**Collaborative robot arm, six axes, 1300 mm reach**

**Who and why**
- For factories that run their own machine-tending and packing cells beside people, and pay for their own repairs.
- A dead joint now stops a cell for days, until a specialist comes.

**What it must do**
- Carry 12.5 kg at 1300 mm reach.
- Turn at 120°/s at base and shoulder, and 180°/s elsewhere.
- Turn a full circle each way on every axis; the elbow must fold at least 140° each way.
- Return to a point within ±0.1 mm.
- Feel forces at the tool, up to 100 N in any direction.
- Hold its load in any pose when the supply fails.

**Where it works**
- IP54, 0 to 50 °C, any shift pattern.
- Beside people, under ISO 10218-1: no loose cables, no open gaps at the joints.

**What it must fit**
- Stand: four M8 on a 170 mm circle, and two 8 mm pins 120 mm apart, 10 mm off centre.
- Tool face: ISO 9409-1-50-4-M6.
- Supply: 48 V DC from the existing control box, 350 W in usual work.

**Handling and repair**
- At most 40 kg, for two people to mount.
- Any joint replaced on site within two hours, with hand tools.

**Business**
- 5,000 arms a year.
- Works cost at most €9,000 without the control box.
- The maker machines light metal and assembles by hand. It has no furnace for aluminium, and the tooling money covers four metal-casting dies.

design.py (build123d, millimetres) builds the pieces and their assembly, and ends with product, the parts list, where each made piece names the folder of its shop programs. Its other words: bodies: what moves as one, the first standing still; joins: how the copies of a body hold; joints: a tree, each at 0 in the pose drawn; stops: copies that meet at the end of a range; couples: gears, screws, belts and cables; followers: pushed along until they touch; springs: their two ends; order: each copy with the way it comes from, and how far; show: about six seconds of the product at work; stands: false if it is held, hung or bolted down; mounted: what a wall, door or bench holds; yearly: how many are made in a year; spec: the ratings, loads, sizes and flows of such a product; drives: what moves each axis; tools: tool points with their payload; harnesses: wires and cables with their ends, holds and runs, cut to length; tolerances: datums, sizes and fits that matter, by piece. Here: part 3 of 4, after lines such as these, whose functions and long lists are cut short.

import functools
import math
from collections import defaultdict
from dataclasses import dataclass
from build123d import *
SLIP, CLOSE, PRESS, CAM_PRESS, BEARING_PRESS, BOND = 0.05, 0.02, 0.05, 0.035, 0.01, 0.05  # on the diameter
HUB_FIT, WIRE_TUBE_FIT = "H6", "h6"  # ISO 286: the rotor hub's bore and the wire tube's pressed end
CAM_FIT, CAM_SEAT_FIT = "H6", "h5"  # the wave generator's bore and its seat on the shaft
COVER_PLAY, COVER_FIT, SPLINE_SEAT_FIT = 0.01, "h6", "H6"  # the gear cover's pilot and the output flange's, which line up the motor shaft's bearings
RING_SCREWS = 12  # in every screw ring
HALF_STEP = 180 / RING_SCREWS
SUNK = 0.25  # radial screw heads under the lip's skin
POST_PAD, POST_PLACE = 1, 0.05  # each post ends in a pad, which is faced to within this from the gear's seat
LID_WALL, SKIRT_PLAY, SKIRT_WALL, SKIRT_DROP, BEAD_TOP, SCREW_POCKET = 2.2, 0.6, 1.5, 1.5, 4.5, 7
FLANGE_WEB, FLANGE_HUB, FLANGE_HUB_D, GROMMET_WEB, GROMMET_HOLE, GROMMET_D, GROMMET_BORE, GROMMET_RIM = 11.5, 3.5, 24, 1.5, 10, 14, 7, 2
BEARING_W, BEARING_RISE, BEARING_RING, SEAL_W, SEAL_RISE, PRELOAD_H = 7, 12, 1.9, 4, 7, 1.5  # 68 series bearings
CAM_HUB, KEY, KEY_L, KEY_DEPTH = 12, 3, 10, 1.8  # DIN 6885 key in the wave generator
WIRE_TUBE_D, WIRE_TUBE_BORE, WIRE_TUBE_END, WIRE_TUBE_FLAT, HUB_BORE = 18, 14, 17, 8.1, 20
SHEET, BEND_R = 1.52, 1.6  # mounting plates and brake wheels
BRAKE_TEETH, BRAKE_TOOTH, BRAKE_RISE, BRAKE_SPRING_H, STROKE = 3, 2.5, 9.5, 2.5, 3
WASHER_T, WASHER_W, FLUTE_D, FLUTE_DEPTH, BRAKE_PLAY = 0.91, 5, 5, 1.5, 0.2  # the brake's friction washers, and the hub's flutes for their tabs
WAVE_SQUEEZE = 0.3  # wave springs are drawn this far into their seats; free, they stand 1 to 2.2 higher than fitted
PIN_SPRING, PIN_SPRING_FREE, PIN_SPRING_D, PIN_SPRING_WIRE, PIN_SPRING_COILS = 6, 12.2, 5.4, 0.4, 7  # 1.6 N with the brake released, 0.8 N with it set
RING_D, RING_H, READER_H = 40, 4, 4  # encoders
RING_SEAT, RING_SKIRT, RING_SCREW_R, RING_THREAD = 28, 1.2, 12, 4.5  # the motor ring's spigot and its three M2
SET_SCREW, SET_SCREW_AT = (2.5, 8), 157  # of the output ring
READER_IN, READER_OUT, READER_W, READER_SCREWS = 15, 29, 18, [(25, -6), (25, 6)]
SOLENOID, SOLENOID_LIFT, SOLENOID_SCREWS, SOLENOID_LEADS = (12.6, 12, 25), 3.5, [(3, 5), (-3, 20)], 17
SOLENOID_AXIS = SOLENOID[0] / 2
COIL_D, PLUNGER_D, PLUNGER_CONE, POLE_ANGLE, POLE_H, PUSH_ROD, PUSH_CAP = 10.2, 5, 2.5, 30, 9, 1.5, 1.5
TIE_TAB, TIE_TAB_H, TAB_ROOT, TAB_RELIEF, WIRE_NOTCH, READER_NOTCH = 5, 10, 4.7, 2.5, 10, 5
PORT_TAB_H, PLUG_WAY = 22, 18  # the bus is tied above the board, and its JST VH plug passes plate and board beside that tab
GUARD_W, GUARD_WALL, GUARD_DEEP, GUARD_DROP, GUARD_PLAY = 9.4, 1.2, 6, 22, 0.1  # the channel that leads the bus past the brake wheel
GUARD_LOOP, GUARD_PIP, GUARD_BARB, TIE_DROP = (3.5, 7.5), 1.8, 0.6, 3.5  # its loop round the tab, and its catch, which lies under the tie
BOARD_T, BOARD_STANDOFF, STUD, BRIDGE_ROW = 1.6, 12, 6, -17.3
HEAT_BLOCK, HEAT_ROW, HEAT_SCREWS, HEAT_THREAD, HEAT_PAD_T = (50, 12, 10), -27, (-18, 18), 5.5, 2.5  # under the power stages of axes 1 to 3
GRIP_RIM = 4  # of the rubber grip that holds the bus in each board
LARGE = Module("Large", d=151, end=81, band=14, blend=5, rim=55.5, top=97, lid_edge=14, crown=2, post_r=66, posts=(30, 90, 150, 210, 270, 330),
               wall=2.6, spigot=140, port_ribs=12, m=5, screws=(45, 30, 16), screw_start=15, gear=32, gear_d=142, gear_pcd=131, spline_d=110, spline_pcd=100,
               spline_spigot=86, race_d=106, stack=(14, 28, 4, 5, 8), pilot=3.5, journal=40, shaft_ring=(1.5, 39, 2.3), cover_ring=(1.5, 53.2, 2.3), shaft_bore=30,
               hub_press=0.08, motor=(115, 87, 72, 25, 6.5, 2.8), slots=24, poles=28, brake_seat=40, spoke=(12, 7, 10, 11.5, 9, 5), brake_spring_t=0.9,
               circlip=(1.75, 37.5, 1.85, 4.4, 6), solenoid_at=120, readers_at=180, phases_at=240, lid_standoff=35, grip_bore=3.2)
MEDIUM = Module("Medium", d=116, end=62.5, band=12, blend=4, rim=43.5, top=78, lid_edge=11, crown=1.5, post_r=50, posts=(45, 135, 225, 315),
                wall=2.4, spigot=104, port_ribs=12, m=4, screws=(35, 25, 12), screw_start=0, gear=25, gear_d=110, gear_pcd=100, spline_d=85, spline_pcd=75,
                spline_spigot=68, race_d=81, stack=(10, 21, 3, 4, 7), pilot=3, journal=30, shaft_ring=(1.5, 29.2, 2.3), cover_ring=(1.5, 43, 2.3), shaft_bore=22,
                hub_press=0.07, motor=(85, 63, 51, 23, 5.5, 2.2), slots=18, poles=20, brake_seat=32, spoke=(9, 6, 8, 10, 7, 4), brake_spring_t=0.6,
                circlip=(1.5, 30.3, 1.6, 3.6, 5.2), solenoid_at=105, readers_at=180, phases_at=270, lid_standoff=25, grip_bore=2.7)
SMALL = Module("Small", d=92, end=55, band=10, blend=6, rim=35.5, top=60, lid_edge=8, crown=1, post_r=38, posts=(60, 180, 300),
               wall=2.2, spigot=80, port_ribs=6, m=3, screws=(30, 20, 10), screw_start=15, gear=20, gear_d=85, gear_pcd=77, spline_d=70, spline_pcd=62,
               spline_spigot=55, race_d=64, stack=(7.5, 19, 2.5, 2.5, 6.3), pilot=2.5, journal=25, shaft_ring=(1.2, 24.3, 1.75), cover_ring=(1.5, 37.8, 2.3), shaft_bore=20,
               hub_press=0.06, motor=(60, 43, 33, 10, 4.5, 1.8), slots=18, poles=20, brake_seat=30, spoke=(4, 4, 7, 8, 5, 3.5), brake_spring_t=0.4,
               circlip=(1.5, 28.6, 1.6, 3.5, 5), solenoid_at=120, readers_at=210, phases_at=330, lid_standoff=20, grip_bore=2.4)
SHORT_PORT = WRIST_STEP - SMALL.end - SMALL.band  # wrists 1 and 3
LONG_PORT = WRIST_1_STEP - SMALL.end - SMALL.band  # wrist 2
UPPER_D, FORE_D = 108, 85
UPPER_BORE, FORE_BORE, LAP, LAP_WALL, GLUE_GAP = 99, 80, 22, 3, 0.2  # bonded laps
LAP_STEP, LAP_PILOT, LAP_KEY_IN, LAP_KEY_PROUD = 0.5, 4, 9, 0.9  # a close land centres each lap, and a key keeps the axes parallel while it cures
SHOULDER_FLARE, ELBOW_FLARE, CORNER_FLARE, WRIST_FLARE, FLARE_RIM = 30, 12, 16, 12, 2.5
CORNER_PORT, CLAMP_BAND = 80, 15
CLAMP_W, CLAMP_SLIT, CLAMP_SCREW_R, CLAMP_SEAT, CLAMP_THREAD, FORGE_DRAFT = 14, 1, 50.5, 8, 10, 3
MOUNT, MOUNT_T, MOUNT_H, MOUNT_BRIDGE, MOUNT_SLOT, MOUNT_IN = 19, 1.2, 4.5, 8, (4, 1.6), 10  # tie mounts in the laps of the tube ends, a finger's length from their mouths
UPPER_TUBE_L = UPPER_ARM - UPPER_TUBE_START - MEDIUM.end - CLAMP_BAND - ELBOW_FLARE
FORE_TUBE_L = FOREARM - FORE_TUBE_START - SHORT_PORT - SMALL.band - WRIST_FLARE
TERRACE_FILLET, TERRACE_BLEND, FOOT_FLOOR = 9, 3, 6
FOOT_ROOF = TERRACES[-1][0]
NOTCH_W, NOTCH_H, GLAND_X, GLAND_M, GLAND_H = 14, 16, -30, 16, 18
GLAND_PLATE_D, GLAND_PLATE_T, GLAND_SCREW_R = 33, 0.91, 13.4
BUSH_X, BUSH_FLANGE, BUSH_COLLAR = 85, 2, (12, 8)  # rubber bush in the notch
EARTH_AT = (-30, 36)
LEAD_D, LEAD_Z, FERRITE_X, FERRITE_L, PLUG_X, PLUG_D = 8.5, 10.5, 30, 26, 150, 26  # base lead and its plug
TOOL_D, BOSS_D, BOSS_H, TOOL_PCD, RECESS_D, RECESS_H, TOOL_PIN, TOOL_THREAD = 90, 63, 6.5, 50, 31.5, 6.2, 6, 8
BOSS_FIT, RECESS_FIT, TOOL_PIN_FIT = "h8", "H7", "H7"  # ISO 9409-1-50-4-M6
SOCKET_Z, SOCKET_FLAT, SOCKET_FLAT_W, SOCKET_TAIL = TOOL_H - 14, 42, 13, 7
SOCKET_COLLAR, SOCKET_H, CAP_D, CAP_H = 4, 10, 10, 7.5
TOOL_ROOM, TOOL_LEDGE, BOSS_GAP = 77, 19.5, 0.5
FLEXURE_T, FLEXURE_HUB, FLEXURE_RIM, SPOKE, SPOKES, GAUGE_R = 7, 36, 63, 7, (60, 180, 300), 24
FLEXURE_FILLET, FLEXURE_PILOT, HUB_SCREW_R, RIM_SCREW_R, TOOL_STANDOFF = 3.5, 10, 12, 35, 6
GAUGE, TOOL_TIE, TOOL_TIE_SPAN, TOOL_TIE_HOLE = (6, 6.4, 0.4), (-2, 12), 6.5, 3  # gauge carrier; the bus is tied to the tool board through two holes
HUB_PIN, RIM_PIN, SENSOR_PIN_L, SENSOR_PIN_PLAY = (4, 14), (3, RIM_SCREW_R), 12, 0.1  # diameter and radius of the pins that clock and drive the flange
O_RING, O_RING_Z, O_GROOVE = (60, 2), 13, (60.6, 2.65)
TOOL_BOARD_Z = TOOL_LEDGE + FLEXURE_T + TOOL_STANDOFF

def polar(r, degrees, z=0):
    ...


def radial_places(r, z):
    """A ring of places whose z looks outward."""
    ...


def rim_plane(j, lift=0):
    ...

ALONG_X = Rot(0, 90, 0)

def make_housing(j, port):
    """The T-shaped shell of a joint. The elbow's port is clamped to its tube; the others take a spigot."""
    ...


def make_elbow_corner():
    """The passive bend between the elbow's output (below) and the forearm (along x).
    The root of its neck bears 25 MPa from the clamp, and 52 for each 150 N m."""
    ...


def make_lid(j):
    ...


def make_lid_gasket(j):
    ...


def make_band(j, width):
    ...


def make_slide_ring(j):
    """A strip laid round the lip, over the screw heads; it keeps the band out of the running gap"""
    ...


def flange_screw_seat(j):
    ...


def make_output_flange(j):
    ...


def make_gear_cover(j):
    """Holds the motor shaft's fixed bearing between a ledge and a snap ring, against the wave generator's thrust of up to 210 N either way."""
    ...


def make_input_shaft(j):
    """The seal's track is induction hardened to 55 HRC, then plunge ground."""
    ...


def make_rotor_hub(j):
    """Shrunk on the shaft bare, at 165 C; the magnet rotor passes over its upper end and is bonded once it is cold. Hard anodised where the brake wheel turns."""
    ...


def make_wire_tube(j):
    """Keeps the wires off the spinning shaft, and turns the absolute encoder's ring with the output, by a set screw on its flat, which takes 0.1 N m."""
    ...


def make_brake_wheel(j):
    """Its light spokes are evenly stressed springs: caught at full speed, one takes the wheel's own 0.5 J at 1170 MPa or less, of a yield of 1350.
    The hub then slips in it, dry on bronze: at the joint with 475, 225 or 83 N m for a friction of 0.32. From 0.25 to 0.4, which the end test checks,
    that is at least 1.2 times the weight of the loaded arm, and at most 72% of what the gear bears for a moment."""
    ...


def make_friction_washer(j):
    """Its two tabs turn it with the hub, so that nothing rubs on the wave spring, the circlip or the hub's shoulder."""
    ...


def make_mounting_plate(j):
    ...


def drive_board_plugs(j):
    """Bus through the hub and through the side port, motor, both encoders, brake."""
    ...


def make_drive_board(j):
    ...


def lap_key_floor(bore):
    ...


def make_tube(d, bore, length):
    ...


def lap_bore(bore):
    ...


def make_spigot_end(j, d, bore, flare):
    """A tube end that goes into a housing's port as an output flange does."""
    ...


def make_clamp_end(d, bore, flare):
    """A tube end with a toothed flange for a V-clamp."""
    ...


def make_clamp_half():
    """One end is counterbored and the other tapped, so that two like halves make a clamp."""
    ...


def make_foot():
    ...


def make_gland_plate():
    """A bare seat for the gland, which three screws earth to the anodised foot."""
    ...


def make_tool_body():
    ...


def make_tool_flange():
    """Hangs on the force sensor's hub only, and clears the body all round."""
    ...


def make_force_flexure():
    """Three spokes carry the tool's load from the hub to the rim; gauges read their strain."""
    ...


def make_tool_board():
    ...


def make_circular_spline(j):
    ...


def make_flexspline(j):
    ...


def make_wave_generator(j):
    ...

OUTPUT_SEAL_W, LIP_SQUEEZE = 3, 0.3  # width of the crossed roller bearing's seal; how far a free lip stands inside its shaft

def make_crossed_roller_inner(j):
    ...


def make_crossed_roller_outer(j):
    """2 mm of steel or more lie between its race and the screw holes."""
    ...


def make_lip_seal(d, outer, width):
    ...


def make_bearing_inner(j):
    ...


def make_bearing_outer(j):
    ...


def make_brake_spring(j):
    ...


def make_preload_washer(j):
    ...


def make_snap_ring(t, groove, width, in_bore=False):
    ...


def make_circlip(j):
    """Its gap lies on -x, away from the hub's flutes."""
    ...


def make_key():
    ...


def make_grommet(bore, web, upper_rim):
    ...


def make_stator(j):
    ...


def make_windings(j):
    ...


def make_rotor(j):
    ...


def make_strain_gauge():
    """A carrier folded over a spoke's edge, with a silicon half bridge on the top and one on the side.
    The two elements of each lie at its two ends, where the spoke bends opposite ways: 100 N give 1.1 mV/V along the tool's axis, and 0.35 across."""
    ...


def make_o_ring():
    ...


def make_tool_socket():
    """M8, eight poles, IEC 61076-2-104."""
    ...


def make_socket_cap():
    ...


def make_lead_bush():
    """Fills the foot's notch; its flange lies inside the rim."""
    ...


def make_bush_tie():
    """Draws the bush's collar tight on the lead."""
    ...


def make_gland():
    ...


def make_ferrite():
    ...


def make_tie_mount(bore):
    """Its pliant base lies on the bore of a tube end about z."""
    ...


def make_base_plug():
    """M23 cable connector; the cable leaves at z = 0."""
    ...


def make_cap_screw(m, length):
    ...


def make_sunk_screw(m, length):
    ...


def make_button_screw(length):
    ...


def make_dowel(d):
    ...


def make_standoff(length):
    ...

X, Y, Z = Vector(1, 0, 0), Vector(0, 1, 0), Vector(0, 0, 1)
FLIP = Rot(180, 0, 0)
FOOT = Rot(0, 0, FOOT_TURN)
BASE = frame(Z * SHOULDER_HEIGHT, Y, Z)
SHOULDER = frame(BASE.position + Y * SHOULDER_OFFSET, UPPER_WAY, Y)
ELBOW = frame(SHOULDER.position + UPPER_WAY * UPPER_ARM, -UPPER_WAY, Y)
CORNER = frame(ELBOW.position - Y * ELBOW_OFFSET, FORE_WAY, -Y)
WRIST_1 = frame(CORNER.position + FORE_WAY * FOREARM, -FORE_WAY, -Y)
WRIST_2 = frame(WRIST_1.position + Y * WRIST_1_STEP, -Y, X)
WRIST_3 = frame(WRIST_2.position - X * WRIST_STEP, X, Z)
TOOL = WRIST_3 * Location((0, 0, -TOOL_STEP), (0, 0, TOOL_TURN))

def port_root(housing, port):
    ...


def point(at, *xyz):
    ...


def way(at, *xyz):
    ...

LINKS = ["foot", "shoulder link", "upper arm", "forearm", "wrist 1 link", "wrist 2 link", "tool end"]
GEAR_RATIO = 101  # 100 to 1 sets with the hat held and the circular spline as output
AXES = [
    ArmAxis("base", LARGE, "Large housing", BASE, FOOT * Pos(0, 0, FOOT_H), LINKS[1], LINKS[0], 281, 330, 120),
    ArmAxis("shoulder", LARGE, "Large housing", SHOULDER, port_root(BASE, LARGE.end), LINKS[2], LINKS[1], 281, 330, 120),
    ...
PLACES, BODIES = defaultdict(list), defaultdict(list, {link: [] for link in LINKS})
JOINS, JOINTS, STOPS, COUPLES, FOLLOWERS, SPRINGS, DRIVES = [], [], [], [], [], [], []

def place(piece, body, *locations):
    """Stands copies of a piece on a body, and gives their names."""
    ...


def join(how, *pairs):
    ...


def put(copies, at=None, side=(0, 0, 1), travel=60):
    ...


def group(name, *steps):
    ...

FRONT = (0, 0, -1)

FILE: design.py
def build_module(axis):
    """Stands one joint module in place. Gives the groups that it is built from, and the copies that its wires reach."""
    j, at, n, name = axis.module, axis.at, axis.module.name, axis.name
    case, output, rotor_body, pin_body, plunger_body = axis.case_link, axis.output_link, f"{name} rotor", f"{name} brake pin", f"{name} solenoid"
    out = axis.lip * Pos(0, 0, j.band + j.end)
    level = lambda z, turn=0: at * Location((0, 0, z), (0, 0, turn))

    flange = place(f"{n} output flange", output, out)
    tube = place(f"{n} wire tube", output, level(0, SET_SCREW_AT))
    front_grommet = place("Grommet", output, out * Pos(0, 0, j.z_back - FLANGE_HUB))
    front_outer = place(f"{n} shaft bearing outer ring", output, level(j.z_web - BEARING_W))
    washer = place(f"{n} preload washer", output, level(j.z_web - BEARING_W - PRELOAD_H - WAVE_SQUEEZE))
    spline = place(f"{n} circular spline", output, out)
    inner = place(f"{n} crossed roller inner ring", output, out)
    flange_screws = place(f"{n} flange screw", output, *[out * p * Pos(0, 0, flange_screw_seat(j)) * FLIP for p in PolarLocations(j.spline_pcd / 2, RING_SCREWS)])
    tail_inner = place("Wire tube bearing inner ring", output, level(j.z_tail))
    output_ring = place("Output encoder ring", output, level(j.z_absolute, SET_SCREW_AT))
    set_screw_at = level(j.z_absolute + RING_H / 2, SET_SCREW_AT) * Pos(WIRE_TUBE_FLAT + SET_SCREW[1], 0) * ALONG_X
    set_screw = place("Output ring set screw", output, set_screw_at)

    shaft = place(f"{n} input shaft", rotor_body, at)
    key = place("Wave generator key", rotor_body, at * Pos(j.cam_seat / 2 - KEY_DEPTH, 0, j.z_cam + KEY_L / 2 + 0.5) * ALONG_X)
    cam = place(f"{n} wave generator", rotor_body, at)
    front_inner = place(f"{n} shaft bearing inner ring", rotor_body, level(j.z_web - BEARING_W))
    rear_inner = place(f"{n} shaft bearing inner ring", rotor_body, level(j.z_bearing))
    shaft_ring = place(f"{n} shaft snap ring", rotor_body, level(j.z_bearing + BEARING_W))
    hub = place(f"{n} rotor hub", rotor_body, at)
    rotor = place(f"{n} motor rotor", rotor_body, level(j.z_stator))
    spring_seat, under_wheel, over_wheel = (place(f"{n} friction washer", rotor_body, level(z)) for z in (j.z_clutch, j.z_brake - WASHER_T, j.z_brake + SHEET))
    wave_spring = place(f"{n} brake wave spring", rotor_body, level(j.z_clutch + WASHER_T - WAVE_SQUEEZE / 2))
    wheel = place(f"{n} brake wheel", f"{name} brake wheel", level(j.z_brake))
    circlip = place(f"{n} circlip", rotor_body, level(j.z_circlip))
    motor_ring = place("Motor encoder ring", rotor_body, level(j.z_ring))
    ring_screws = place("Motor ring screw", rotor_body, *[level(j.z_ring + RING_H) * p for p in PolarLocations(RING_SCREW_R, 3)])

    housing = place(axis.housing, case, at)
    outer = place(f"{n} crossed roller outer ring", case, at)
    output_seal = place(f"{n} output seal", case, level(j.z_gear))
    hat = place(f"{n} flexspline", case, at)
    cover = place(f"{n} gear cover", case, at)
    rear_outer = place(f"{n} shaft bearing outer ring", case, level(j.z_bearing))
    cover_ring = place(f"{n} cover snap ring", case, level(j.z_bearing - j.cover_ring[0]))
    seal = place(f"{n} shaft seal", case, level(j.z_seal + SEAL_W) * FLIP)
    gear_screws = place(f"{n} gear screw", case, *[level(j.z_gear) * p * FLIP for p in PolarLocations(j.gear_pcd / 2, RING_SCREWS, j.screw_start)])
    stator = place(f"{n} motor stator", case, level(j.z_stator))
    windings = place(f"{n} motor windings", case, level(j.z_stator))
    plate = place(f"{n} mounting plate", case, level(j.z_plate))
    tail_outer = place("Wire tube bearing outer ring", case, level(j.z_tail))
    motor_reader = place("Motor encoder reader", case, level(j.z_plate - READER_H, j.readers_at))
    output_reader = place("Output encoder reader", case, level(j.z_plate + SHEET, j.readers_at))
    reader_screws = place("Reader screw", case, *[level(j.z_plate + SHEET + READER_H, j.readers_at) * Pos(x, y) for x, y in READER_SCREWS])
    over_pin = lambda z: level(z, j.solenoid_at) * Pos(j.pin_r, 0)
    solenoid_at = over_pin(j.z_plate + SOLENOID_LIFT)
    solenoid = place("Brake solenoid frame", case, solenoid_at)
    coil = place("Brake solenoid coil", case, solenoid_at)
    solenoid_screws = place("Solenoid screw", case, *[solenoid_at * Location((-SOLENOID_AXIS - SHEET, y, z), (0, -90, 0)) for y, z in SOLENOID_SCREWS])
    spring = place("Brake pin spring", case, over_pin(j.z_pin_spring))
    pin = place("Brake pin", pin_body, over_pin(j.z_collar))
    plunger = place("Brake solenoid plunger", plunger_body, solenoid_at)
    posts = lambda z: [level(z, a) * Location((j.post_r, 0, 0), (0, 0, 30)) for a in j.posts]
    standoffs = place("Board standoff", case, *posts(j.z_plate + SHEET))
    board = place(f"{n} drive board", case, level(j.z_board))
    grip = place(f"{n} wire grip", case, level(j.z_board))
    guard = place("Wire guard", case, level(j.z_plate) * Pos(j.tie_r, 0))
    lid_standoffs = place(f"{n} lid standoff", case, *posts(j.z_board + BOARD_T))
    cooling = []
    if j is not SMALL:
        block_at = level(j.z_plate + SHEET) * Pos(0, HEAT_ROW)
        block, pad = place("Heat block", case, block_at), place("Gap pad", case, block_at * Pos(0, 0, HEAT_BLOCK[2]))
        cooling = [put(block, at), put(place("Heat block screw", case, *[block_at * Pos(x, 0, -SHEET) * FLIP for x in HEAT_SCREWS]), at, FRONT), put(pad, at)]
        join("glue", (pad, block))

    # The shaft's bearing seats are transition fits, and the outer rings slide in H7 bores
    join("press", (tube, flange), (cam, shaft), (front_inner, shaft), (rear_inner, shaft), (hub, shaft), (seal, cover), (tail_outer, plate))
    join("glue", (stator, housing), (rotor, hub))
    join("snap", (guard, plate))
    inboard, outboard = sorted((case, output), key=LINKS.index)
    line = {"at": point(at, 0, 0, 0), "axis": way(at, 0, 0, 1)}
    JOINTS.insert(LINKS.index(inboard), {"name": name, "type": "hinge", "on": inboard, "moves": outboard, **line, "range": list(axis.travel)})
    JOINTS.append({"name": rotor_body, "type": "hinge", "on": case, "moves": rotor_body, **line})
    JOINTS.append({"name": f"{name} brake slip", "type": "hinge", "on": rotor_body, "moves": f"{name} brake wheel", **line, "holds_by": under_wheel + wheel})
    # The brake is drawn released. Only its current holds the solenoid's plunger, and so the pin, down against the spring
    stroke = {"type": "slide", "on": case, **line, "at": point(over_pin(j.z_sleeve), 0, 0, 0), "range": [0, STROKE]}
    JOINTS.extend([{"name": plunger_body, "moves": plunger_body, **stroke, "holds_by": solenoid + plunger}, {"name": pin_body, "moves": pin_body, **stroke}])
    STOPS.extend({"joint": plunger_body, "at": end, "between": plunger + solenoid} for end in (0, STROKE))
    FOLLOWERS.append({"joint": pin_body, "between": pin + plunger, "toward": 1})
    SPRINGS.append({"copy": spring[0], "from": [case, point(over_pin(j.z_pin_spring), 0, 0, 0)], "to": [pin_body, point(over_pin(j.z_pin_spring), 0, 0, PIN_SPRING)]})
    COUPLES.append({"follows": rotor_body, "drive": name, "ratio": GEAR_RATIO if outboard == output else -GEAR_RATIO, "between": cam + spline, "unit": True})
    DRIVES.append({"joint": name, "by": stator + rotor, "rated": axis.rated, "peak": axis.peak, "speed": axis.speed, "brake": True})

    far = 2 * j.d
    # The gear is greased, and its screwed faces get a film of sealant; neither is a piece
    groups = [
        group(f"{name} shaft", put(shaft), put(key, at, (1, 0, 0)), put(rear_inner + rear_outer, at, travel=far), put(shaft_ring, at, travel=far)),
        group(f"{name} input", put(cover), *[put(copies, at, FRONT, far) for copies in (seal, [f"@{name} shaft"], cover_ring)], put(hub, at, travel=far), put(rotor, at, travel=far)),
        group(f"{name} gear", put(inner + outer + output_seal), put(spline, at, FRONT), put(hat, at, travel=far), put([f"@{name} input"], at, travel=far),
              put(cam, at, FRONT), put(front_inner + front_outer, at, FRONT)),
        group(f"{name} output", put(flange), put(front_grommet, at, FRONT), put(tube, at), put(washer, at, travel=far)),
        group(f"{name} plate", put(plate), put(tail_outer + tail_inner, at), put(solenoid + coil + plunger, solenoid_at, (1, 0, 0)), put(solenoid_screws, solenoid_at, (-1, 0, 0), 10),
              put(motor_reader, at, FRONT), put(output_reader, at), put(reader_screws, at), *cooling),
        group(f"{name} module", put(housing), put(stator + windings, at, FRONT, far), put([f"@{name} gear"], at, FRONT, far), put(gear_screws, at, FRONT, far),
              put([f"@{name} output"], at, FRONT, far), put(flange_screws, at, FRONT),
              *[put(copies, at, travel=far) for copies in (spring, pin, spring_seat, wave_spring, under_wheel, wheel, over_wheel, circlip, motor_ring, ring_screws,
                                                           [f"@{name} plate"], standoffs, output_ring)],
              put(set_screw, set_screw_at, travel=15), put(board, at, travel=far), put(lid_standoffs, at, travel=far)),
    ]
    # At its end test a module stores its zero, taken from the odd screws of its flange, and a table of its output ring's error, taken from the motor encoder.
    return groups, {"board": board[0], "plate": plate[0], "grip": grip[0], "guard": guard[0], "housing": housing[0],
                    "windings": windings[0], "coil": coil[0], "motor reader": motor_reader[0], "output reader": output_reader[0]}


def link_screws(j, lip, body):
    """The ring of radial screws through a lip, each from its own side."""
    places = [lip * p for p in radial_places(j.lip_r - SUNK, j.screw_line)]
    return [put([screw], at, travel=25) for screw, at in zip(place(f"{j.name} link screw", body, *places), places)]


def bands(j, lip, body):
    """The slide ring is an open strip. The band is a closed one: it waits on the barrel beside it, and is stretched into place"""
    ring, band = place(f"{j.name} slide ring", body, lip), place(f"{j.name} band", body, lip)
    return [{"put": ring, "in_place": "opened"}, {"put": band, "in_place": "opened"}]


def v_clamp(root, body, *flanges):
    middle = [root * Location((0, 0, CLAMP_BAND / 2), (0, 0, turn)) for turn in (0, 180)]
    halves = place("Clamp half", body, *middle)
    screws = place("Clamp screw", body, *[at * Location((CLAMP_SCREW_R, CLAMP_SEAT, 0), (-90, 0, 0)) for at in middle])
    join("clamp", *[([half], flange) for half in halves for flange in flanges])
    steps = [put([copy], at, (0, 1, 0), 70) for copies in (halves, screws) for copy, at in zip(copies, middle)]
    return [*steps, {"put": place("Clamp band", body, root), "in_place": "opened"}]


def arm_tube(name, body, spigot_end, spigot_at, clamp_at, flare, bore, length):
    """A tube with its two bonded ends."""
    first, last = place(f"{name} {spigot_end} end", body, spigot_at * FLIP), place(f"{name} elbow end", body, clamp_at * FLIP)
    tube = place(name, body, spigot_at * Pos(0, 0, flare))
    mounts = place(f"{name} tie mount", body, *[spigot_at * Pos(0, 0, flare + z) for z in (MOUNT_IN, length - MOUNT_IN)])
    keys = place("Tube key", body, *[spigot_at * Pos(lap_key_floor(bore), 0, flare + z) * ALONG_X for z in (LAP_KEY_IN, length - LAP_KEY_IN)])
    join("glue", (first, tube), (last, tube), (mounts[:1], first), (mounts[1:], last))
    ends = [group(f"keyed {name.lower()} {side} end", put(end), put([key], spigot_at, (1, 0, 0)), put([mount], spigot_at, (-1, 0, 0), MOUNT))
            for side, end, key, mount in zip((spigot_end, "elbow"), (first, last), keys, mounts)]
    return [*ends, group(name.lower(), put(tube), *[put([f"@{end['group']}"], at, FRONT) for end, at in zip(ends, (spigot_at, clamp_at))])]


def lid(axis):
    j = axis.module
    gasket = place(f"{j.name} lid gasket", axis.case_link, axis.at * rim_plane(j).location)
    shell = place(f"{j.name} lid", axis.case_link, axis.at)
    screws = place("Lid screw", axis.case_link, *[axis.at * Pos(polar(j.post_r, a, j.z_lid_seat + LID_WALL)) for a in j.posts])
    return [put(copies, axis.at, travel=j.top) for copies in (gasket, shell, screws)]


def lead_bush():
    bush, strap = place("Lead bush", LINKS[0], FOOT), place("Bush tie", LINKS[0], FOOT * Pos(BUSH_X - BUSH_FLANGE - BUSH_COLLAR[1] / 2, 0, LEAD_Z) * ALONG_X)
    join("tie", (strap, bush))
    return [put(bush, FOOT, FRONT), {"put": strap, "in_place": "opened"}]

def tool_end():
    link, top = LINKS[6], TOOL * Pos(0, 0, TOOL_LEDGE + FLEXURE_T)
    body, flange = place("Tool body", link, TOOL), place("Tool flange", link, TOOL)
    seal = place("Tool flange seal", link, TOOL * Pos(0, 0, O_RING_Z))
    flexure = place("Force sensor flexure", link, TOOL * Pos(0, 0, TOOL_LEDGE))
    gauges = place("Strain gauge", link, *[top * Rot(0, 0, a) * Pos(GAUGE_R, 0) for a in SPOKES])
    rim_screws = place("Flexure rim screw", link, *[top * p for p in PolarLocations(RIM_SCREW_R, 6, 30)])
    hub_screws = place("Flexure hub screw", link, *[top * p for p in PolarLocations(HUB_SCREW_R, 6, 30)])
    standoffs = place("Tool board standoff", link, *[top * Pos(polar(RIM_SCREW_R - 1, a)) for a in SPOKES])
    board = place("Tool board", link, TOOL * Pos(0, 0, TOOL_BOARD_Z))
    board_screws = place("Tool board screw", link, *[TOOL * Pos(polar(RIM_SCREW_R - 1, a, TOOL_BOARD_Z + BOARD_T)) for a in SPOKES])
    socket = place("Tool connector", link, TOOL * Pos(SOCKET_FLAT, 0, SOCKET_Z) * ALONG_X)
    cap = place("Tool connector cap", link, TOOL * Pos(SOCKET_FLAT + SOCKET_COLLAR, 0, SOCKET_Z) * ALONG_X)
    hub_pin, rim_pin = (place(f"Flexure {name} pin", link, TOOL * Pos(r, 0, TOOL_LEDGE - SENSOR_PIN_L / 2)) for name, (_, r) in (("hub", HUB_PIN), ("rim", RIM_PIN)))
    join("press", (hub_pin, flange), (rim_pin, body))
    join("glue", *[([gauge], flexure) for gauge in gauges])
    return [group("force sensor", put(flexure), put(gauges, TOOL)),
            group("sealed flange", put(flange), put(hub_pin, TOOL), put(seal, TOOL)),
            group("tool end", put(body), put(rim_pin, TOOL), put(["@force sensor"], TOOL), put(rim_screws, TOOL), put(["@sealed flange"], TOOL, FRONT),
                  *[put(copies, TOOL) for copies in (hub_screws, standoffs, board, board_screws)], put(socket, TOOL, (1, 0, 0)), put(cap, TOOL, (1, 0, 0)))]


MODULE_GROUPS, WIRED = zip(*[build_module(axis) for axis in AXES])
SHOULDER_PORT, ELBOW_PORT = port_root(SHOULDER, LARGE.end), port_root(ELBOW, MEDIUM.end)
CORNER_ROOT, WRIST_PORT = port_root(CORNER, CORNER_PORT), port_root(WRIST_1, SHORT_PORT)
LIPS = [*[(a.module, a.lip, a.output_link) for a in AXES], (LARGE, SHOULDER_PORT, LINKS[2]), (SMALL, WRIST_PORT, LINKS[3])]
GLAND_SEAT = FOOT * Pos(GLAND_X, 0, FOOT_ROOF - GLAND_PLATE_T)
ORDER = [
    *[step for groups in MODULE_GROUPS for step in groups],
    *arm_tube("Upper tube", LINKS[2], "shoulder", SHOULDER_PORT * Pos(0, 0, LARGE.band), ELBOW_PORT * Pos(0, 0, CLAMP_BAND), SHOULDER_FLARE, UPPER_BORE, UPPER_TUBE_L),
    *arm_tube("Forearm tube", LINKS[3], "wrist", WRIST_PORT * Pos(0, 0, SMALL.band), CORNER_ROOT * Pos(0, 0, CLAMP_BAND), WRIST_FLARE, FORE_BORE, FORE_TUBE_L),
    *tool_end(),
    group("wired foot", put(place("Foot", LINKS[0], FOOT)),
          put(place("Gland plate", LINKS[0], GLAND_SEAT), FOOT, FRONT, 80),
          put(place("Cable gland", LINKS[0], GLAND_SEAT * FLIP), FOOT, FRONT, 80),
          put(place("Gland plate screw", LINKS[0], *[GLAND_SEAT * at * FLIP for at in PolarLocations(GLAND_SCREW_R, 3, 60)]), FOOT, FRONT, 80),
          put(place("Earth screw", LINKS[0], FOOT * Pos(*EARTH_AT, FOOT_ROOF + FOOT_FLOOR + 0.8)), FOOT)),
    put(["@wired foot"]),
    {"put": place("Ferrite sleeve", LINKS[0], FOOT * Pos(FERRITE_X, 0, LEAD_Z) * ALONG_X), "in_place": "threaded"},  # it snaps shut round the lead
    *lead_bush(),
    put(place("Base plug", LINKS[0], FOOT * Pos(PLUG_X, 0, PLUG_D / 2) * ALONG_X), FOOT),
    put(["@base module"], BASE), *link_screws(*LIPS[0]),
    put(["@shoulder module"], SHOULDER), *link_screws(*LIPS[1]),
    put(["@upper tube"], SHOULDER_PORT), *link_screws(*LIPS[6]),
    put(["@elbow module"], SHOULDER_PORT), *v_clamp(ELBOW_PORT, LINKS[2], ["Upper tube elbow end-1"], ["Medium housing-1"]),
    put(place("Elbow corner", LINKS[3], CORNER), CORNER), *link_screws(*LIPS[2]),
    put(["@forearm tube"], CORNER_ROOT), *v_clamp(CORNER_ROOT, LINKS[3], ["Forearm tube elbow end-1"], ["Elbow corner-1"]),
    put(["@wrist 1 module"], CORNER_ROOT), *link_screws(*LIPS[7]),
    put(["@wrist 2 module"], WRIST_1, FRONT), *link_screws(*LIPS[3]),
    put(["@wrist 3 module"], WRIST_2, FRONT), *link_screws(*LIPS[4]),
    put(["@tool end"], WRIST_3, FRONT), *link_screws(*LIPS[5]),
    *[step for lip in LIPS for step in bands(*lip)],
    *[put([wired[piece]], axis.at) for axis, wired in zip(AXES, WIRED) for piece in ("guard", "grip")],
    *[step for axis in AXES for step in lid(axis)],
]

# ---------------------------------------------------------------- wiring
# Rails
#   48 V, 7.3 A (13 A for seconds): from the control box, which has a 10 A time-lag fuse and the dump for braking energy, through the base plug,
#     then from board to board on the red and black bus wires. These are 1 mm2 as far as the elbow, whose board has a 5 A fuse for the thinner wires beyond; the tool board has one of 2 A.
#   12 V, 1 A: a converter on each drive board. It reaches the gate drivers and the brake solenoid only through the monitor's switch.
#   5 V, 1 A and 3.3 V, 0.6 A: on each drive board, for the encoders and the logic.
#   24 or 12 V, 2 A and 3.3 V: converters on the tool board, for the tool connector, the gauges and the logic. The rail has 12 V until the controller asks for 24.
#     It reaches the tool through a switch, which is open in reset, and a shunt. The controller opens it after 20 ms over 2.2 A.
# Drivers and inputs
#   Each motor: the three half bridges of its drive board, plug J3, motor lead.
#   Each motor encoder and output encoder: plugs J4 and J5, encoder leads.
#   Each brake: switch Q7 of its drive board, plug J6, brake lead: 0.75 A for 0.1 s, then chopped to 0.25 A, while the motor lifts the spoke off the pin.
#     Without current, or with either processor in reset, the spring sets the pin.
#   Each drive board has a second processor, the monitor, which reads both encoders, two phase currents and the brake's switch, and can cut gates and brake by itself.
#   If the supply fails in motion, each board runs on its motor's own voltage. Above 56 V it shorts the windings through its lower switches, so that they take the braking energy.
#   Force sensor: the tool board's six-channel converter, plugs J3 to J5, gauge leads.
#   Commands and readings: RS-485 from board to board, on the twisted white and blue pair, which the base cable screens, from the plug's shell to the gland.
#   The stop button is on the control box's pendant. It slows the arm, then opens the 48 V contactors there, which cuts all drives and sets all brakes.
# The bus plug beside each hub is wider than the wire tube: its contacts are latched in after threading, and released with a pick to change the board.
#   Each of its four wires has a colour of its own: red, black, white and blue from pin 1.
# The bus is two pairs, each twisted by itself from plug to plug: the supply at the bench with a lay of 40, the data as bought with one of 20. They are drawn as one bundle
# It is held at both sides of each joint, and between these holds the pairs lie loose along the axis.
BUS_AMPS = [7.3, 6, 4, 2.8, 2.3, 1.7, 1.2]  # without end, into each drive board and the tool board
BUS_GAUGES = ["1 mm2", "1 mm2", "1 mm2", "AWG20", "AWG22", "AWG22", "AWG22"]  # fine-stranded, in PTFE
BUS_WIRE_D = {"1 mm2": 1.8, "AWG20": 1.35, "AWG22": 1.15}
DATA_PAIR_D = 2 * BUS_WIRE_D["AWG22"]
BUS_LENGTHS = [(195, 65, 31), (52, 199, 65), (52, 135, 385, 115, 44), (50, 305, 370, 98, 38), (41, 165, 38), (41, 150, 38), (41, 125, 8)]
# At full speed the motors' own voltage is 38, 39 and 36 V. With rated current they need 41 V at most, of the 43.5 V that the bridges give behind the supply lead.
MOTOR_AMPS = {LARGE: (15.8, 18.6), MEDIUM: (11.6, 12.4), SMALL: (3.2, 4.8)}  # a phase, rated and peak, at 0.22, 0.15 and 0.14 N m/A and 80% in the gear
MOTOR_GAUGES = {LARGE: "AWG16", MEDIUM: "AWG18", SMALL: "AWG22"}
LEAD_LENGTHS = {LARGE: (21, 85, 90, 105, 22), MEDIUM: (19, 62, 70, 75, 22), SMALL: (20, 70, 55, 60, 22)}  # motor to its bed, its tie to its plug, both encoders, brake
BED_RISE, BED_TO_TIE = 3.5, 18.5
MOTOR_WIRE_D = {"AWG16": 2.88, "AWG18": 2.32, "AWG22": 1.67}
TOOL_PINS = ["AI2", "AI3", "DI1", "DI0", "+24V_TOOL", "DO1", "DO0", "GND"]
COLOURS = ["red", "black", "white", "green", "yellow", "blue"]


def header(k, ref, **more):
    return {"board": WIRED[k]["board"], "ref": ref, **more}


def bus_radius(k):
    return 0.6 * math.hypot(*2 * [BUS_WIRE_D[BUS_GAUGES[k]]], DATA_PAIR_D)


def tie(k, angle, radius, tab, on="plate"):
    """A cable tie round a tab of a mounting plate and what lies on it, and the middle of its bundle."""
    j, at = AXES[k].module, AXES[k].at
    x, y, z = polar(j.tie_r + radius + 0.2, angle, j.z_plate + tab - TIE_DROP)
    return {"tie": WIRED[k][on], "at": point(at, x, y, z), "along": way(at, 0, 0, 1)}, (x, y)


def grip(k):
    j, at, copy = AXES[k].module, AXES[k].at, WIRED[k]["grip"]
    return {"by": copy, "at": point(at, 0, 0, j.z_board + (BOARD_T + GRIP_RIM - GROMMET_RIM) / 2), "along": way(at, 0, 0, 1), "after": copy}


def arch(k, start, plug, height):
    """Up through a drive board, over, and down to one of its plugs."""
    j, at = AXES[k].module, AXES[k].at
    a, b = Vector(*start, j.z_board + BOARD_T), Vector(*drive_board_plugs(j)[plug], j.z_board + BOARD_T)
    return [point(at, *(a + (b - a) * share + Z * height * rise)) for share, rise in ((0, 0.3), (0.12, 0.82), (0.5, 1), (0.85, 0.94))]


def through_hub(k):
    """From a joint's output, up its wire tube."""
    j, at = AXES[k].module, AXES[k].at
    return [point(at, 0, 0, z) for z in (j.z_back - FLANGE_HUB, j.z_seat, j.z_brake)]


def over_hub(k, length, plug):
    """From the grip in a drive board to the plug beside it."""
    return twisted(f"grip{k}", length, *arch(k, (0, 0), "J1", 22 + 14 * AXES[k].module.growth), plug)


def through_port(k):
    """From the tie over a joint's side port, down the guard and out of the window."""
    j, at = AXES[k].module, AXES[k].at
    return [point(at, j.tie_r + 3.8, 0, 9), point(at, j.tie_r + 6.5, 0, 2), point(at, j.tie_r + 14, 0, -2)]


def bus_wires(gauge, amps, first, second, plus="+48V"):
    data = [[f"{first}_{line}" + f">{second}_{line}" * (first != second), f"a.{pin}", f"b.{pin}", f"AWG22 {colour} PTFE flex, twisted pair", 0.05] for line, pin, colour in (("A", 3, "white"), ("B", 4, "blue"))]
    return [[plus, "a.1", "b.1", f"{gauge} red PTFE flex", amps], ["GND", "a.2", "b.2", f"{gauge} black PTFE flex", amps], *data]


def twisted(*via):
    return {"via": list(via), "cover": "twisted"}


def base_lead():
    floor, amps, threaded = FOOT_ROOF + FOOT_FLOOR, BUS_AMPS[0], {"fitted_in_place": True, "keyed": "by its reach"}
    cores = [["+48V", "1", "1", "red", amps], ["GND", "2", "2", "black", amps], ["PE", "3", "5", "green-yellow", 0], ["HUB_A", "4", "3", "white 0.34 mm2", 0.05], ["HUB_B", "5", "4", "blue 0.34 mm2", 0.05]]
    return {"name": "Base lead", "after": "@base module",
            "ends": {"plug": {"on": "Base plug-1", "drawn": "Base plug-1", "by": "M23 6", "at": point(FOOT, PLUG_X, 0, PLUG_D / 2), "out": way(FOOT, -1, 0, 0)},
                     "a": {"by": "strip", "at": point(FOOT, GLAND_X, 0, floor + 1), "along": way(FOOT, 0, 0, 1)},
                     "earth": {"on": "Foot-1", "by": "ring M4", "at": point(FOOT, *EARTH_AT, floor), "out": way(FOOT, 0, -1, 0), "row": way(FOOT, 0, 0, 1), "after": "Earth screw-1"},
                     "b": header(0, "J1", **threaded)},
            "holds": {"bush": {"by": "Lead bush-1", "at": point(FOOT, BUSH_X, 0, LEAD_Z), "along": way(FOOT, -1, 0, 0)},
                      "ferrite": {"by": "Ferrite sleeve-1", "at": point(FOOT, FERRITE_X + FERRITE_L / 2, 0, LEAD_Z), "along": way(FOOT, -1, 0, 0)},
                      "gland": {"by": "Cable gland-1", "at": point(FOOT, GLAND_X, 0, FOOT_ROOF - GLAND_H / 2), "along": way(FOOT, 0, 0, 1)}, "grip0": grip(0)},
            "runs": [["plug", 65.3, "bush", 42, "ferrite", 101, "gland", GLAND_H / 2 + FOOT_FLOOR + 1, "a"],
                     twisted("a", BUS_LENGTHS[0][0], point(FOOT, GLAND_X / 2, 0, floor + 5), *through_hub(0), "grip0"), over_hub(0, BUS_LENGTHS[0][1], "b"), ["a", BUS_LENGTHS[0][2], "earth"]],
            "cables": [{"kind": "3x1 + 2x0.34 screened twisted pair PUR cable", "d": LEAD_D, "from": "plug", "to": "a", "cores": cores}],
            "wires": [*bus_wires(BUS_GAUGES[0], amps, "HUB", "HUB"), ["PE", "a.5", "earth.1", "1 mm2 green-yellow silicone"]]}


def bus_link(k):
    """Power and data into drive board k from the one before; k = 6 is the tool board. In the tubes it is tied on the bench, while both ends are open."""
    radius, lengths, keyed, after = bus_radius(k), BUS_LENGTHS[k], {"keyed": "by its reach"}, f"@{AXES[min(k, 5)].name} module"
    ends, holds, runs = {}, {}, []

    def at_hub(n, plug, length):
        ends[plug], holds[f"grip{n}"] = header(n, "J1", fitted_in_place=True, after=after, **keyed), grip(n)
        runs.append(over_hub(n, length, plug))
        return f"grip{n}", through_hub(n)[::-1]

    def at_port(n, plug, length):
        hold, tied = tie(n, 0, GUARD_WALL + radius, PORT_TAB_H, "guard")
        ends[plug], holds[f"tab{n}"] = header(n, "J2", after=WIRED[n]["guard"], **keyed), {**hold, "after": WIRED[n]["guard"]}
        runs.append(twisted(f"tab{n}", length, *arch(n, tied, "J2", 22 + 8 * AXES[n].module.growth)[1:], plug))
        return f"tab{n}", through_port(n)

    def in_tube(name, bore, n):
        at, copy = PLACES[f"{name} tie mount"][n - 1], f"{name} tie mount-{n}"
        holds[f"tube{n}"] = {"tie": copy, "at": point(at, lap_bore(bore) / 2 - MOUNT_H - radius - 0.2, 0, 0), "along": way(at, 0, 0, 1)}
        return f"tube{n}", []

    def at_tool(plug, length):
        ends[plug] = {"board": "Tool board-1", "ref": "J1"}
        holds["tool"] = {"tie": "Tool board-1", "at": point(TOOL, *TOOL_TIE, TOOL_BOARD_Z + BOARD_T + radius + 0.2), "along": way(TOOL, 0, 1, 0)}
        runs.append(["tool", length, plug])
        return "tool", []

    stations = [(at_port if k < 3 else at_hub)(k - 1, "a", lengths[0])]
    if k == 2:
        stations += [in_tube("Upper tube", UPPER_BORE, n) for n in (1, 2)]
    if k == 3:
        stations[0][1].extend([point(CORNER, 10, 0, -12), point(CORNER, 45, 0, 0)])
        stations += [in_tube("Forearm tube", FORE_BORE, n) for n in (2, 1)]
    stations.append(at_tool("b", lengths[-1]) if k == 6 else (at_hub if k == 1 else at_port)(k, "b", lengths[-1]))
    for (start, out), (end, back), length in zip(stations, stations[1:], lengths[1:]):
        runs.append(twisted(start, length, *out, *back[::-1], end))
    laid = {2: "@keyed upper tube elbow end", 3: "@keyed forearm tube elbow end", 6: "Tool connector cap-1"}.get(k, after)
    return {"name": f"Bus to {AXES[k].name if k < 6 else 'tool'}", "after": laid, "ends": ends, "holds": holds, "runs": runs,
            "wires": bus_wires(BUS_GAUGES[k], BUS_AMPS[k], "SIDE" if k < 3 else "HUB", "HUB" if k in (1, 6) else "SIDE", {3: "+48V_OUT>+48V", 6: "+48V>+48V_IN"}.get(k, "+48V"))}


def joint_leads(k):
    """The leads that a joint's motor, encoders and solenoid come with. The motor's are bedded in silicone on the housing's wall, where they pass the brake wheel."""
    j, at, name = AXES[k].module, AXES[k].at, AXES[k].name
    gauge, lengths = MOTOR_GAUGES[j], LEAD_LENGTHS[j]

    def lead(title, unit, root, out, row, plug, run, nets, size, amps, colours=COLOURS, **more):
        return {"name": f"{name.capitalize()} {title} lead", "after": WIRED[k]["board"], "runs": [["a", *run, "b"]], **more,
                "ends": {"a": {"on": WIRED[k][unit], "by": "lead", "at": point(root, 0, 0, 0), "out": way(root, *out), "row": way(root, *row)}, "b": header(k, plug, after=WIRED[k]["board"])},
                "wires": [[net, f"a.{pin}", f"b.{pin}", size.format(colour), amps] for pin, (net, colour) in enumerate(zip(nets, colours), 1)]}

    phases, readers, brake = (at * Rot(0, 0, angle) for angle in (j.phases_at, j.readers_at, j.solenoid_at))
    hold, tied = tie(k, j.phases_at, 1.1 * MOTOR_WIRE_D[gauge], TIE_TAB_H)
    bed_r = j.wall_r(j.z_brake) - 1.1 * MOTOR_WIRE_D[gauge]
    holds = {"bed": {"by": "glue", "on": WIRED[k]["housing"], "at": point(phases, bed_r, 0, j.z_brake + BED_RISE), "along": way(at, 0, 0, 1)},
             "tie": {**hold, "after": f"@{name} plate"}}
    runs = [{"via": ["a", lengths[0], point(phases, bed_r - 4, 0, j.z_sleeve + 3.2), point(phases, bed_r, 0, j.z_sleeve + 7.2), "bed"], "dressed": True},
            ["bed", BED_TO_TIE, "tie", lengths[1], *arch(k, tied, "J3", 22 + 22 * j.growth), "b"]]
    leads = [lead("motor", "windings", phases * Pos(j.motor[0] / 2 - j.motor[5] - 0.25, 0, j.z_stator_top + j.motor[4] - 0.25), (1, 0, 0.1), (0, 1, 0), "J3", [],
                  ["PHASE_U", "PHASE_V", "PHASE_W"], f"{gauge} {{}} silicone", MOTOR_AMPS[j][0], ["brown", "black", "grey"], holds=holds, runs=runs, after=WIRED[k]["windings"]),
             lead("brake", "coil", brake * Pos(j.pin_r, COIL_D / 2, j.z_plate + SOLENOID_LIFT + SOLENOID_LEADS), (0, 1, 0), (1, 0, 0), "J6", [lengths[4]], ["+12V_SAFE", "BRAKE"], "AWG28 {}", 0.25)]
    if j is not SMALL:
        leads[0]["ends"]["b"]["amps"] = 16  # the high-current make of the 5.08 plug, MSTB 2,5 HC
    for title, y, z, plug, length, nets in (("motor", -2.3, j.z_plate - READER_H / 2, "J4", lengths[2], ["ENC_A", "ENC_B", "ENC_Z"]),
                                            ("output", 2.3, j.z_plate + SHEET + READER_H / 2, "J5", lengths[3], ["SCK", "MISO", "MOSI", "CS"])):
        notch = point(Rot(0, 0, j.readers_at), j.post_r, y, 0)[:2]
        start, stuck = [length], {}
        if title == "motor" and j is not SMALL:  # it is stuck to the plate, so that it cannot sag into the brake wheel
            under = j.post_r - READER_NOTCH - 4 - READER_OUT
            dab = {"by": "glue", "on": WIRED[k]["plate"], "at": point(readers, READER_OUT + under, y, j.z_plate - 1.2), "along": way(readers, 1, 0, 0)}
            start, stuck = [under + 0.2, "dab", length - under], {"holds": {"dab": dab}, "after": WIRED[k]["motor reader"]}
        leads.append(lead(f"{title} encoder", f"{title} reader", readers * Pos(READER_OUT, y, z), (1, 0, 0), (0, 1, 0), plug,
                          [*start, point(readers, j.post_r - 3, y, z + 0.5), point(readers, j.post_r, y, j.z_board - 2), *arch(k, notch, plug, 11 if plug == "J4" else 15)],
                          ["+5V", "GND", *nets], "AWG28 {}", 0.13, **stuck))
    return leads


def gauge_lead(k):
    at = TOOL * Rot(0, 0, SPOKES[k])
    return {"name": f"Gauge {k + 1} lead", "after": "Tool board-1",
            "ends": {"a": {"on": f"Strain gauge-{k + 1}", "by": "lead", "at": point(at, GAUGE_R, 0, TOOL_LEDGE + FLEXURE_T + 0.4), "out": way(at, 0, 0, 1), "row": way(at, 0, 1, 0)},
                     "b": {"board": "Tool board-1", "ref": f"J{k + 3}", "fitted_in_place": True, "keyed": "by its reach"}},
            "runs": [["a", 26, point(at, GAUGE_R, 0, TOOL_BOARD_Z + 6), "b"]],
            "wires": [[net, f"a.{pin}", f"b.{pin}", f"AWG30 {colour} PTFE", 0.005] for pin, (net, colour) in enumerate(zip(["+3V3", "GND", f"S{2 * k}", f"S{2 * k + 1}"], COLOURS), 1)]}


def tool_connector_lead():
    """Long enough for its contacts to be latched in above the body's lip, once the connector is screwed home. It is then laid in a loop over its header."""
    tail = TOOL * Pos(SOCKET_FLAT - SOCKET_TAIL, 0, SOCKET_Z) * ALONG_X
    pins = {str(pin): point(tail, *polar(1.9 * (pin < 8), 360 / 7 * pin)) for pin in range(1, 9)}
    colours = ["white", "brown", "green", "yellow", "grey", "pink", "blue", "red"]
    loop = [point(TOOL, x, y, SOCKET_Z + z) for x, y, z in ((31, 1.5, 2), (26, 4, 5), (18, 4, 5), (13.5, -2, 4.5), (18, -8, 4.5), (27, -8, 2.5), (30, -4, 0), (27, -0.5, -0.7))]
    return {"name": "Tool connector lead", "after": "Tool connector-1", "runs": [["a", 60, *loop, "b"]],
            "ends": {"a": {"on": "Tool connector-1", "by": "lead", "at": point(tail, 0, 0, 0), "out": way(tail, 0, 0, -1), "pins": pins},
                     "b": {"board": "Tool board-1", "ref": "J2", "fitted_in_place": True}},
            "wires": [[net, f"a.{pin}", f"b.{pin}", f"AWG26 {colour} PTFE", 2 if pin in (5, 8) else 0.5] for pin, (net, colour) in enumerate(zip(TOOL_PINS, colours), 1)]}


HARNESSES = [base_lead(), *map(bus_link, range(1, 7)), *[lead for k in range(6) for lead in joint_leads(k)], *map(gauge_lead, range(3)), tool_connector_lead()]


def post_tolerances(j):
    """The posts give the motor encoder's gap."""
    return {"datums": [list(polar(j.gear_pcd / 2, j.screw_start + HALF_STEP, j.z_seat)), [0, j.gear_d / 2, j.z_hat]],
            "features": [{"at": list(polar(j.post_r - 2.2, a, j.z_plate)), "place": POST_PLACE} for a in j.posts]}


def press_tolerances(j):
    """These two fits alone carry the torque of motor and brake, and the output's angle to its encoder."""
    return {f"{j.name} rotor hub": {"features": [{"at": [j.hub_seat / 2, 0, j.z_stator], "size": HUB_FIT}]},
            f"{j.name} wire tube": {"features": [{"at": [(WIRE_TUBE_END + PRESS) / 2, 0, j.z_back], "size": WIRE_TUBE_FIT}]}}


def gear_tolerances(j):
    """These keep the wave generator on the gear's axis, and on its seat against its own thrust."""
    return {f"{j.name} gear cover": {"features": [{"at": [(j.gear_d - COVER_PLAY) / 2, 0, (j.z_cover + j.z_seat) / 2], "size": COVER_FIT}]},
            f"{j.name} output flange": {"features": [{"at": [j.spline_d / 2, 0, j.z_cam], "size": SPLINE_SEAT_FIT}]},
            f"{j.name} input shaft": {"features": [{"at": [0, (j.cam_seat + CAM_PRESS) / 2, j.z_cam + CAM_HUB / 2], "size": CAM_SEAT_FIT}]}}


TOLERANCES = {axis.housing: post_tolerances(axis.module) for axis in AXES}
for module in (LARGE, MEDIUM, SMALL):
    TOLERANCES |= press_tolerances(module) | gear_tolerances(module)
TOLERANCES["Tool flange"] = {"features": [{"at": [x, 0, RECESS_H / 2], "d": d, "size": fit}
                                          for x, d, fit in ((0, BOSS_D, BOSS_FIT), (0, RECESS_D, RECESS_FIT), (TOOL_PCD / 2, TOOL_PIN, TOOL_PIN_FIT))]}


def copies(name, piece):
    return [at * piece for at in PLACES[name]]


if __name__ == "__main__":
    assembly = Compound(children=[
        *copies("Foot", make_foot()),  # Foot
        *copies("Large housing", make_housing(LARGE, LARGE.end)),  # Large housing
        *copies("Medium housing", make_housing(MEDIUM, MEDIUM.end)),  # Medium housing
        *copies("Small housing", make_housing(SMALL, SHORT_PORT)),  # Small housing
        *copies("Small long housing", make_housing(SMALL, LONG_PORT)),  # Small long housing
        *copies("Elbow corner", make_elbow_corner()),  # Elbow corner
        *copies("Upper tube", make_tube(UPPER_D, UPPER_BORE, UPPER_TUBE_L)),  # Upper tube
        *copies("Upper tube shoulder end", make_spigot_end(LARGE, UPPER_D, UPPER_BORE, SHOULDER_FLARE)),  # Upper tube shoulder end
        *copies("Upper tube elbow end", make_clamp_end(UPPER_D, UPPER_BORE, ELBOW_FLARE)),  # Upper tube elbow end
        *copies("Forearm tube", make_tube(FORE_D, FORE_BORE, FORE_TUBE_L)),  # Forearm tube
        *copies("Forearm tube elbow end", make_clamp_end(FORE_D, FORE_BORE, CORNER_FLARE)),  # Forearm tube elbow end
        *copies("Forearm tube wrist end", make_spigot_end(SMALL, FORE_D, FORE_BORE, WRIST_FLARE)),  # Forearm tube wrist end
        *copies("Upper tube tie mount", make_tie_mount(lap_bore(UPPER_BORE))),  # Upper tube tie mount
        *copies("Forearm tube tie mount", make_tie_mount(lap_bore(FORE_BORE))),  # Forearm tube tie mount
        *copies("Tube key", make_key()),  # Tube key
        *copies("Clamp half", make_clamp_half()),  # Clamp half
        *copies("Clamp screw", make_cap_screw(4, 16)),  # Clamp screw
        *copies("Clamp band", make_band(MEDIUM, CLAMP_BAND)),  # Clamp band
        *copies("Tool body", make_tool_body()),  # Tool body
        *copies("Tool flange", make_tool_flange()),  # Tool flange
        *copies("Tool flange seal", make_o_ring()),  # Tool flange seal
        *copies("Force sensor flexure", make_force_flexure()),  # Force sensor flexure
        *copies("Strain gauge", make_strain_gauge()),  # Strain gauge
        *copies("Flexure hub pin", make_dowel(HUB_PIN[0])),  # Flexure hub pin
        *copies("Flexure rim pin", make_dowel(RIM_PIN[0])),  # Flexure rim pin
        *copies("Flexure rim screw", make_cap_screw(3, 12)),  # Flexure rim screw
        *copies("Flexure hub screw", make_cap_screw(4, 14)),  # Flexure hub screw
        *copies("Tool board standoff", make_standoff(TOOL_STANDOFF)),  # Tool board standoff
        *copies("Tool board", make_tool_board()),  # Tool board
        *copies("Tool board screw", make_button_screw(5)),  # Tool board screw
        *copies("Tool connector", make_tool_socket()),  # Tool connector
        *copies("Tool connector cap", make_socket_cap()),  # Tool connector cap
        *copies("Cable gland", make_gland()),  # Cable gland
        *copies("Gland plate", make_gland_plate()),  # Gland plate
        *copies("Gland plate screw", make_cap_screw(2.5, 6)),  # Gland plate screw
        *copies("Lead bush", make_lead_bush()),  # Lead bush
        *copies("Bush tie", make_bush_tie()),  # Bush tie
        *copies("Earth screw", make_cap_screw(4, 6)),  # Earth screw
        *copies("Ferrite sleeve", make_ferrite()),  # Ferrite sleeve
        *copies("Base plug", make_base_plug()),  # Base plug
        *copies("Large lid", make_lid(LARGE)),  # Large lid
        *copies("Large lid gasket", make_lid_gasket(LARGE)),  # Large lid gasket
        *copies("Large band", make_band(LARGE, LARGE.band)),  # Large band
        *copies("Large slide ring", make_slide_ring(LARGE)),  # Large slide ring
        *copies("Large output flange", make_output_flange(LARGE)),  # Large output flange
        *copies("Large wire tube", make_wire_tube(LARGE)),  # Large wire tube
        *copies("Large circular spline", make_circular_spline(LARGE)),  # Large circular spline
        *copies("Large flexspline", make_flexspline(LARGE)),  # Large flexspline
        *copies("Large wave generator", make_wave_generator(LARGE)),  # Large wave generator
        *copies("Large crossed roller inner ring", make_crossed_roller_inner(LARGE)),  # Large crossed roller inner ring
        *copies("Large crossed roller outer ring", make_crossed_roller_outer(LARGE)),  # Large crossed roller outer ring
        *copies("Large output seal", make_lip_seal(LARGE.spline_d - 3, LARGE.spline_d + 0.6, OUTPUT_SEAL_W)),  # Large output seal
        *copies("Large gear cover", make_gear_cover(LARGE)),  # Large gear cover
        *copies("Large input shaft", make_input_shaft(LARGE)),  # Large input shaft
        *copies("Large shaft bearing inner ring", make_bearing_inner(LARGE)),  # Large shaft bearing inner ring
        *copies("Large shaft bearing outer ring", make_bearing_outer(LARGE)),  # Large shaft bearing outer ring
        *copies("Large preload washer", make_preload_washer(LARGE)),  # Large preload washer
        *copies("Large shaft snap ring", make_snap_ring(*LARGE.shaft_ring)),  # Large shaft snap ring
        *copies("Large cover snap ring", make_snap_ring(*LARGE.cover_ring, in_bore=True)),  # Large cover snap ring
        *copies("Large shaft seal", make_lip_seal(LARGE.journal, LARGE.journal + SEAL_RISE, SEAL_W)),  # Large shaft seal
        *copies("Large motor stator", make_stator(LARGE)),  # Large motor stator
        *copies("Large motor windings", make_windings(LARGE)),  # Large motor windings
        *copies("Large motor rotor", make_rotor(LARGE)),  # Large motor rotor
        *copies("Large rotor hub", make_rotor_hub(LARGE)),  # Large rotor hub
        *copies("Large brake wave spring", make_brake_spring(LARGE)),  # Large brake wave spring
        *copies("Large brake wheel", make_brake_wheel(LARGE)),  # Large brake wheel
        *copies("Large friction washer", make_friction_washer(LARGE)),  # Large friction washer
        *copies("Large circlip", make_circlip(LARGE)),  # Large circlip
        *copies("Large mounting plate", make_mounting_plate(LARGE)),  # Large mounting plate
        *copies("Large drive board", make_drive_board(LARGE)),  # Large drive board
        *copies("Large wire grip", make_grommet(LARGE.grip_bore, BOARD_T, GRIP_RIM)),  # Large wire grip
        *copies("Large lid standoff", make_standoff(LARGE.lid_standoff)),  # Large lid standoff
        *copies("Large gear screw", make_cap_screw(LARGE.m, LARGE.screws[0])),  # Large gear screw
        *copies("Large flange screw", make_cap_screw(LARGE.m, LARGE.screws[1])),  # Large flange screw
        *copies("Large link screw", make_sunk_screw(LARGE.m, LARGE.screws[2])),  # Large link screw
        *copies("Medium lid", make_lid(MEDIUM)),  # Medium lid
        *copies("Medium lid gasket", make_lid_gasket(MEDIUM)),  # Medium lid gasket
        *copies("Medium band", make_band(MEDIUM, MEDIUM.band)),  # Medium band
        *copies("Medium slide ring", make_slide_ring(MEDIUM)),  # Medium slide ring
        *copies("Medium output flange", make_output_flange(MEDIUM)),  # Medium output flange
        *copies("Medium wire tube", make_wire_tube(MEDIUM)),  # Medium wire tube
        *copies("Medium circular spline", make_circular_spline(MEDIUM)),  # Medium circular spline
        *copies("Medium flexspline", make_flexspline(MEDIUM)),  # Medium flexspline
        *copies("Medium wave generator", make_wave_generator(MEDIUM)),  # Medium wave generator
        *copies("Medium crossed roller inner ring", make_crossed_roller_inner(MEDIUM)),  # Medium crossed roller inner ring
        *copies("Medium crossed roller outer ring", make_crossed_roller_outer(MEDIUM)),  # Medium crossed roller outer ring
        *copies("Medium output seal", make_lip_seal(MEDIUM.spline_d - 3, MEDIUM.spline_d + 0.6, OUTPUT_SEAL_W)),  # Medium output seal
        *copies("Medium gear cover", make_gear_cover(MEDIUM)),  # Medium gear cover
        *copies("Medium input shaft", make_input_shaft(MEDIUM)),  # Medium input shaft
        *copies("Medium shaft bearing inner ring", make_bearing_inner(MEDIUM)),  # Medium shaft bearing inner ring
        *copies("Medium shaft bearing outer ring", make_bearing_outer(MEDIUM)),  # Medium shaft bearing outer ring
        *copies("Medium preload washer", make_preload_washer(MEDIUM)),  # Medium preload washer
        *copies("Medium shaft snap ring", make_snap_ring(*MEDIUM.shaft_ring)),  # Medium shaft snap ring
        *copies("Medium cover snap ring", make_snap_ring(*MEDIUM.cover_ring, in_bore=True)),  # Medium cover snap ring
        *copies("Medium shaft seal", make_lip_seal(MEDIUM.journal, MEDIUM.journal + SEAL_RISE, SEAL_W)),  # Medium shaft seal
        *copies("Medium motor stator", make_stator(MEDIUM)),  # Medium motor stator

        *copies("Medium motor windings", make_windings(MEDIUM)),  # Medium motor windings
        *copies("Medium motor rotor", make_rotor(MEDIUM)),  # Medium motor rotor
        *copies("Medium rotor hub", make_rotor_hub(MEDIUM)),  # Medium rotor hub
        *copies("Medium brake wave spring", make_brake_spring(MEDIUM)),  # Medium brake wave spring
        *copies("Medium brake wheel", make_brake_wheel(MEDIUM)),  # Medium brake wheel
        *copies("Medium friction washer", make_friction_washer(MEDIUM)),  # Medium friction washer
        *copies("Medium circlip", make_circlip(MEDIUM)),  # Medium circlip
        *copies("Medium mounting plate", make_mounting_plate(MEDIUM)),  # Medium mounting plate
        *copies("Medium drive board", make_drive_board(MEDIUM)),  # Medium drive board
        *copies("Medium wire grip", make_grommet(MEDIUM.grip_bore, BOARD_T, GRIP_RIM)),  # Medium wire grip
        *copies("Medium lid standoff", make_standoff(MEDIUM.lid_standoff)),  # Medium lid standoff
        *copies("Medium gear screw", make_cap_screw(MEDIUM.m, MEDIUM.screws[0])),  # Medium gear screw
        *copies("Medium flange screw", make_cap_screw(MEDIUM.m, MEDIUM.screws[1])),  # Medium flange screw
        *copies("Medium link screw", make_sunk_screw(MEDIUM.m, MEDIUM.screws[2])),  # Medium link screw
        *copies("Small lid", make_lid(SMALL)),  # Small lid
        *copies("Small lid gasket", make_lid_gasket(SMALL)),  # Small lid gasket
        *copies("Small band", make_band(SMALL, SMALL.band)),  # Small band
        *copies("Small slide ring", make_slide_ring(SMALL)),  # Small slide ring
        *copies("Small output flange", make_output_flange(SMALL)),  # Small output flange
        *copies("Small wire tube", make_wire_tube(SMALL)),  # Small wire tube
        *copies("Small circular spline", make_circular_spline(SMALL)),  # Small circular spline
        *copies("Small flexspline", make_flexspline(SMALL)),  # Small flexspline
        *copies("Small wave generator", make_wave_generator(SMALL)),  # Small wave generator
        *copies("Small crossed roller inner ring", make_crossed_roller_inner(SMALL)),  # Small crossed roller inner ring
        *copies("Small crossed roller outer ring", make_crossed_roller_outer(SMALL)),  # Small crossed roller outer ring
        *copies("Small output seal", make_lip_seal(SMALL.spline_d - 3, SMALL.spline_d + 0.6, OUTPUT_SEAL_W)),  # Small output seal
        *copies("Small gear cover", make_gear_cover(SMALL)),  # Small gear cover
        *copies("Small input shaft", make_input_shaft(SMALL)),  # Small input shaft
        *copies("Small shaft bearing inner ring", make_bearing_inner(SMALL)),  # Small shaft bearing inner ring
        *copies("Small shaft bearing outer ring", make_bearing_outer(SMALL)),  # Small shaft bearing outer ring
        *copies("Small preload washer", make_preload_washer(SMALL)),  # Small preload washer
        *copies("Small shaft snap ring", make_snap_ring(*SMALL.shaft_ring)),  # Small shaft snap ring
        *copies("Small cover snap ring", make_snap_ring(*SMALL.cover_ring, in_bore=True)),  # Small cover snap ring
        *copies("Small shaft seal", make_lip_seal(SMALL.journal, SMALL.journal + SEAL_RISE, SEAL_W)),  # Small shaft seal
        *copies("Small motor stator", make_stator(SMALL)),  # Small motor stator
        *copies("Small motor windings", make_windings(SMALL)),  # Small motor windings
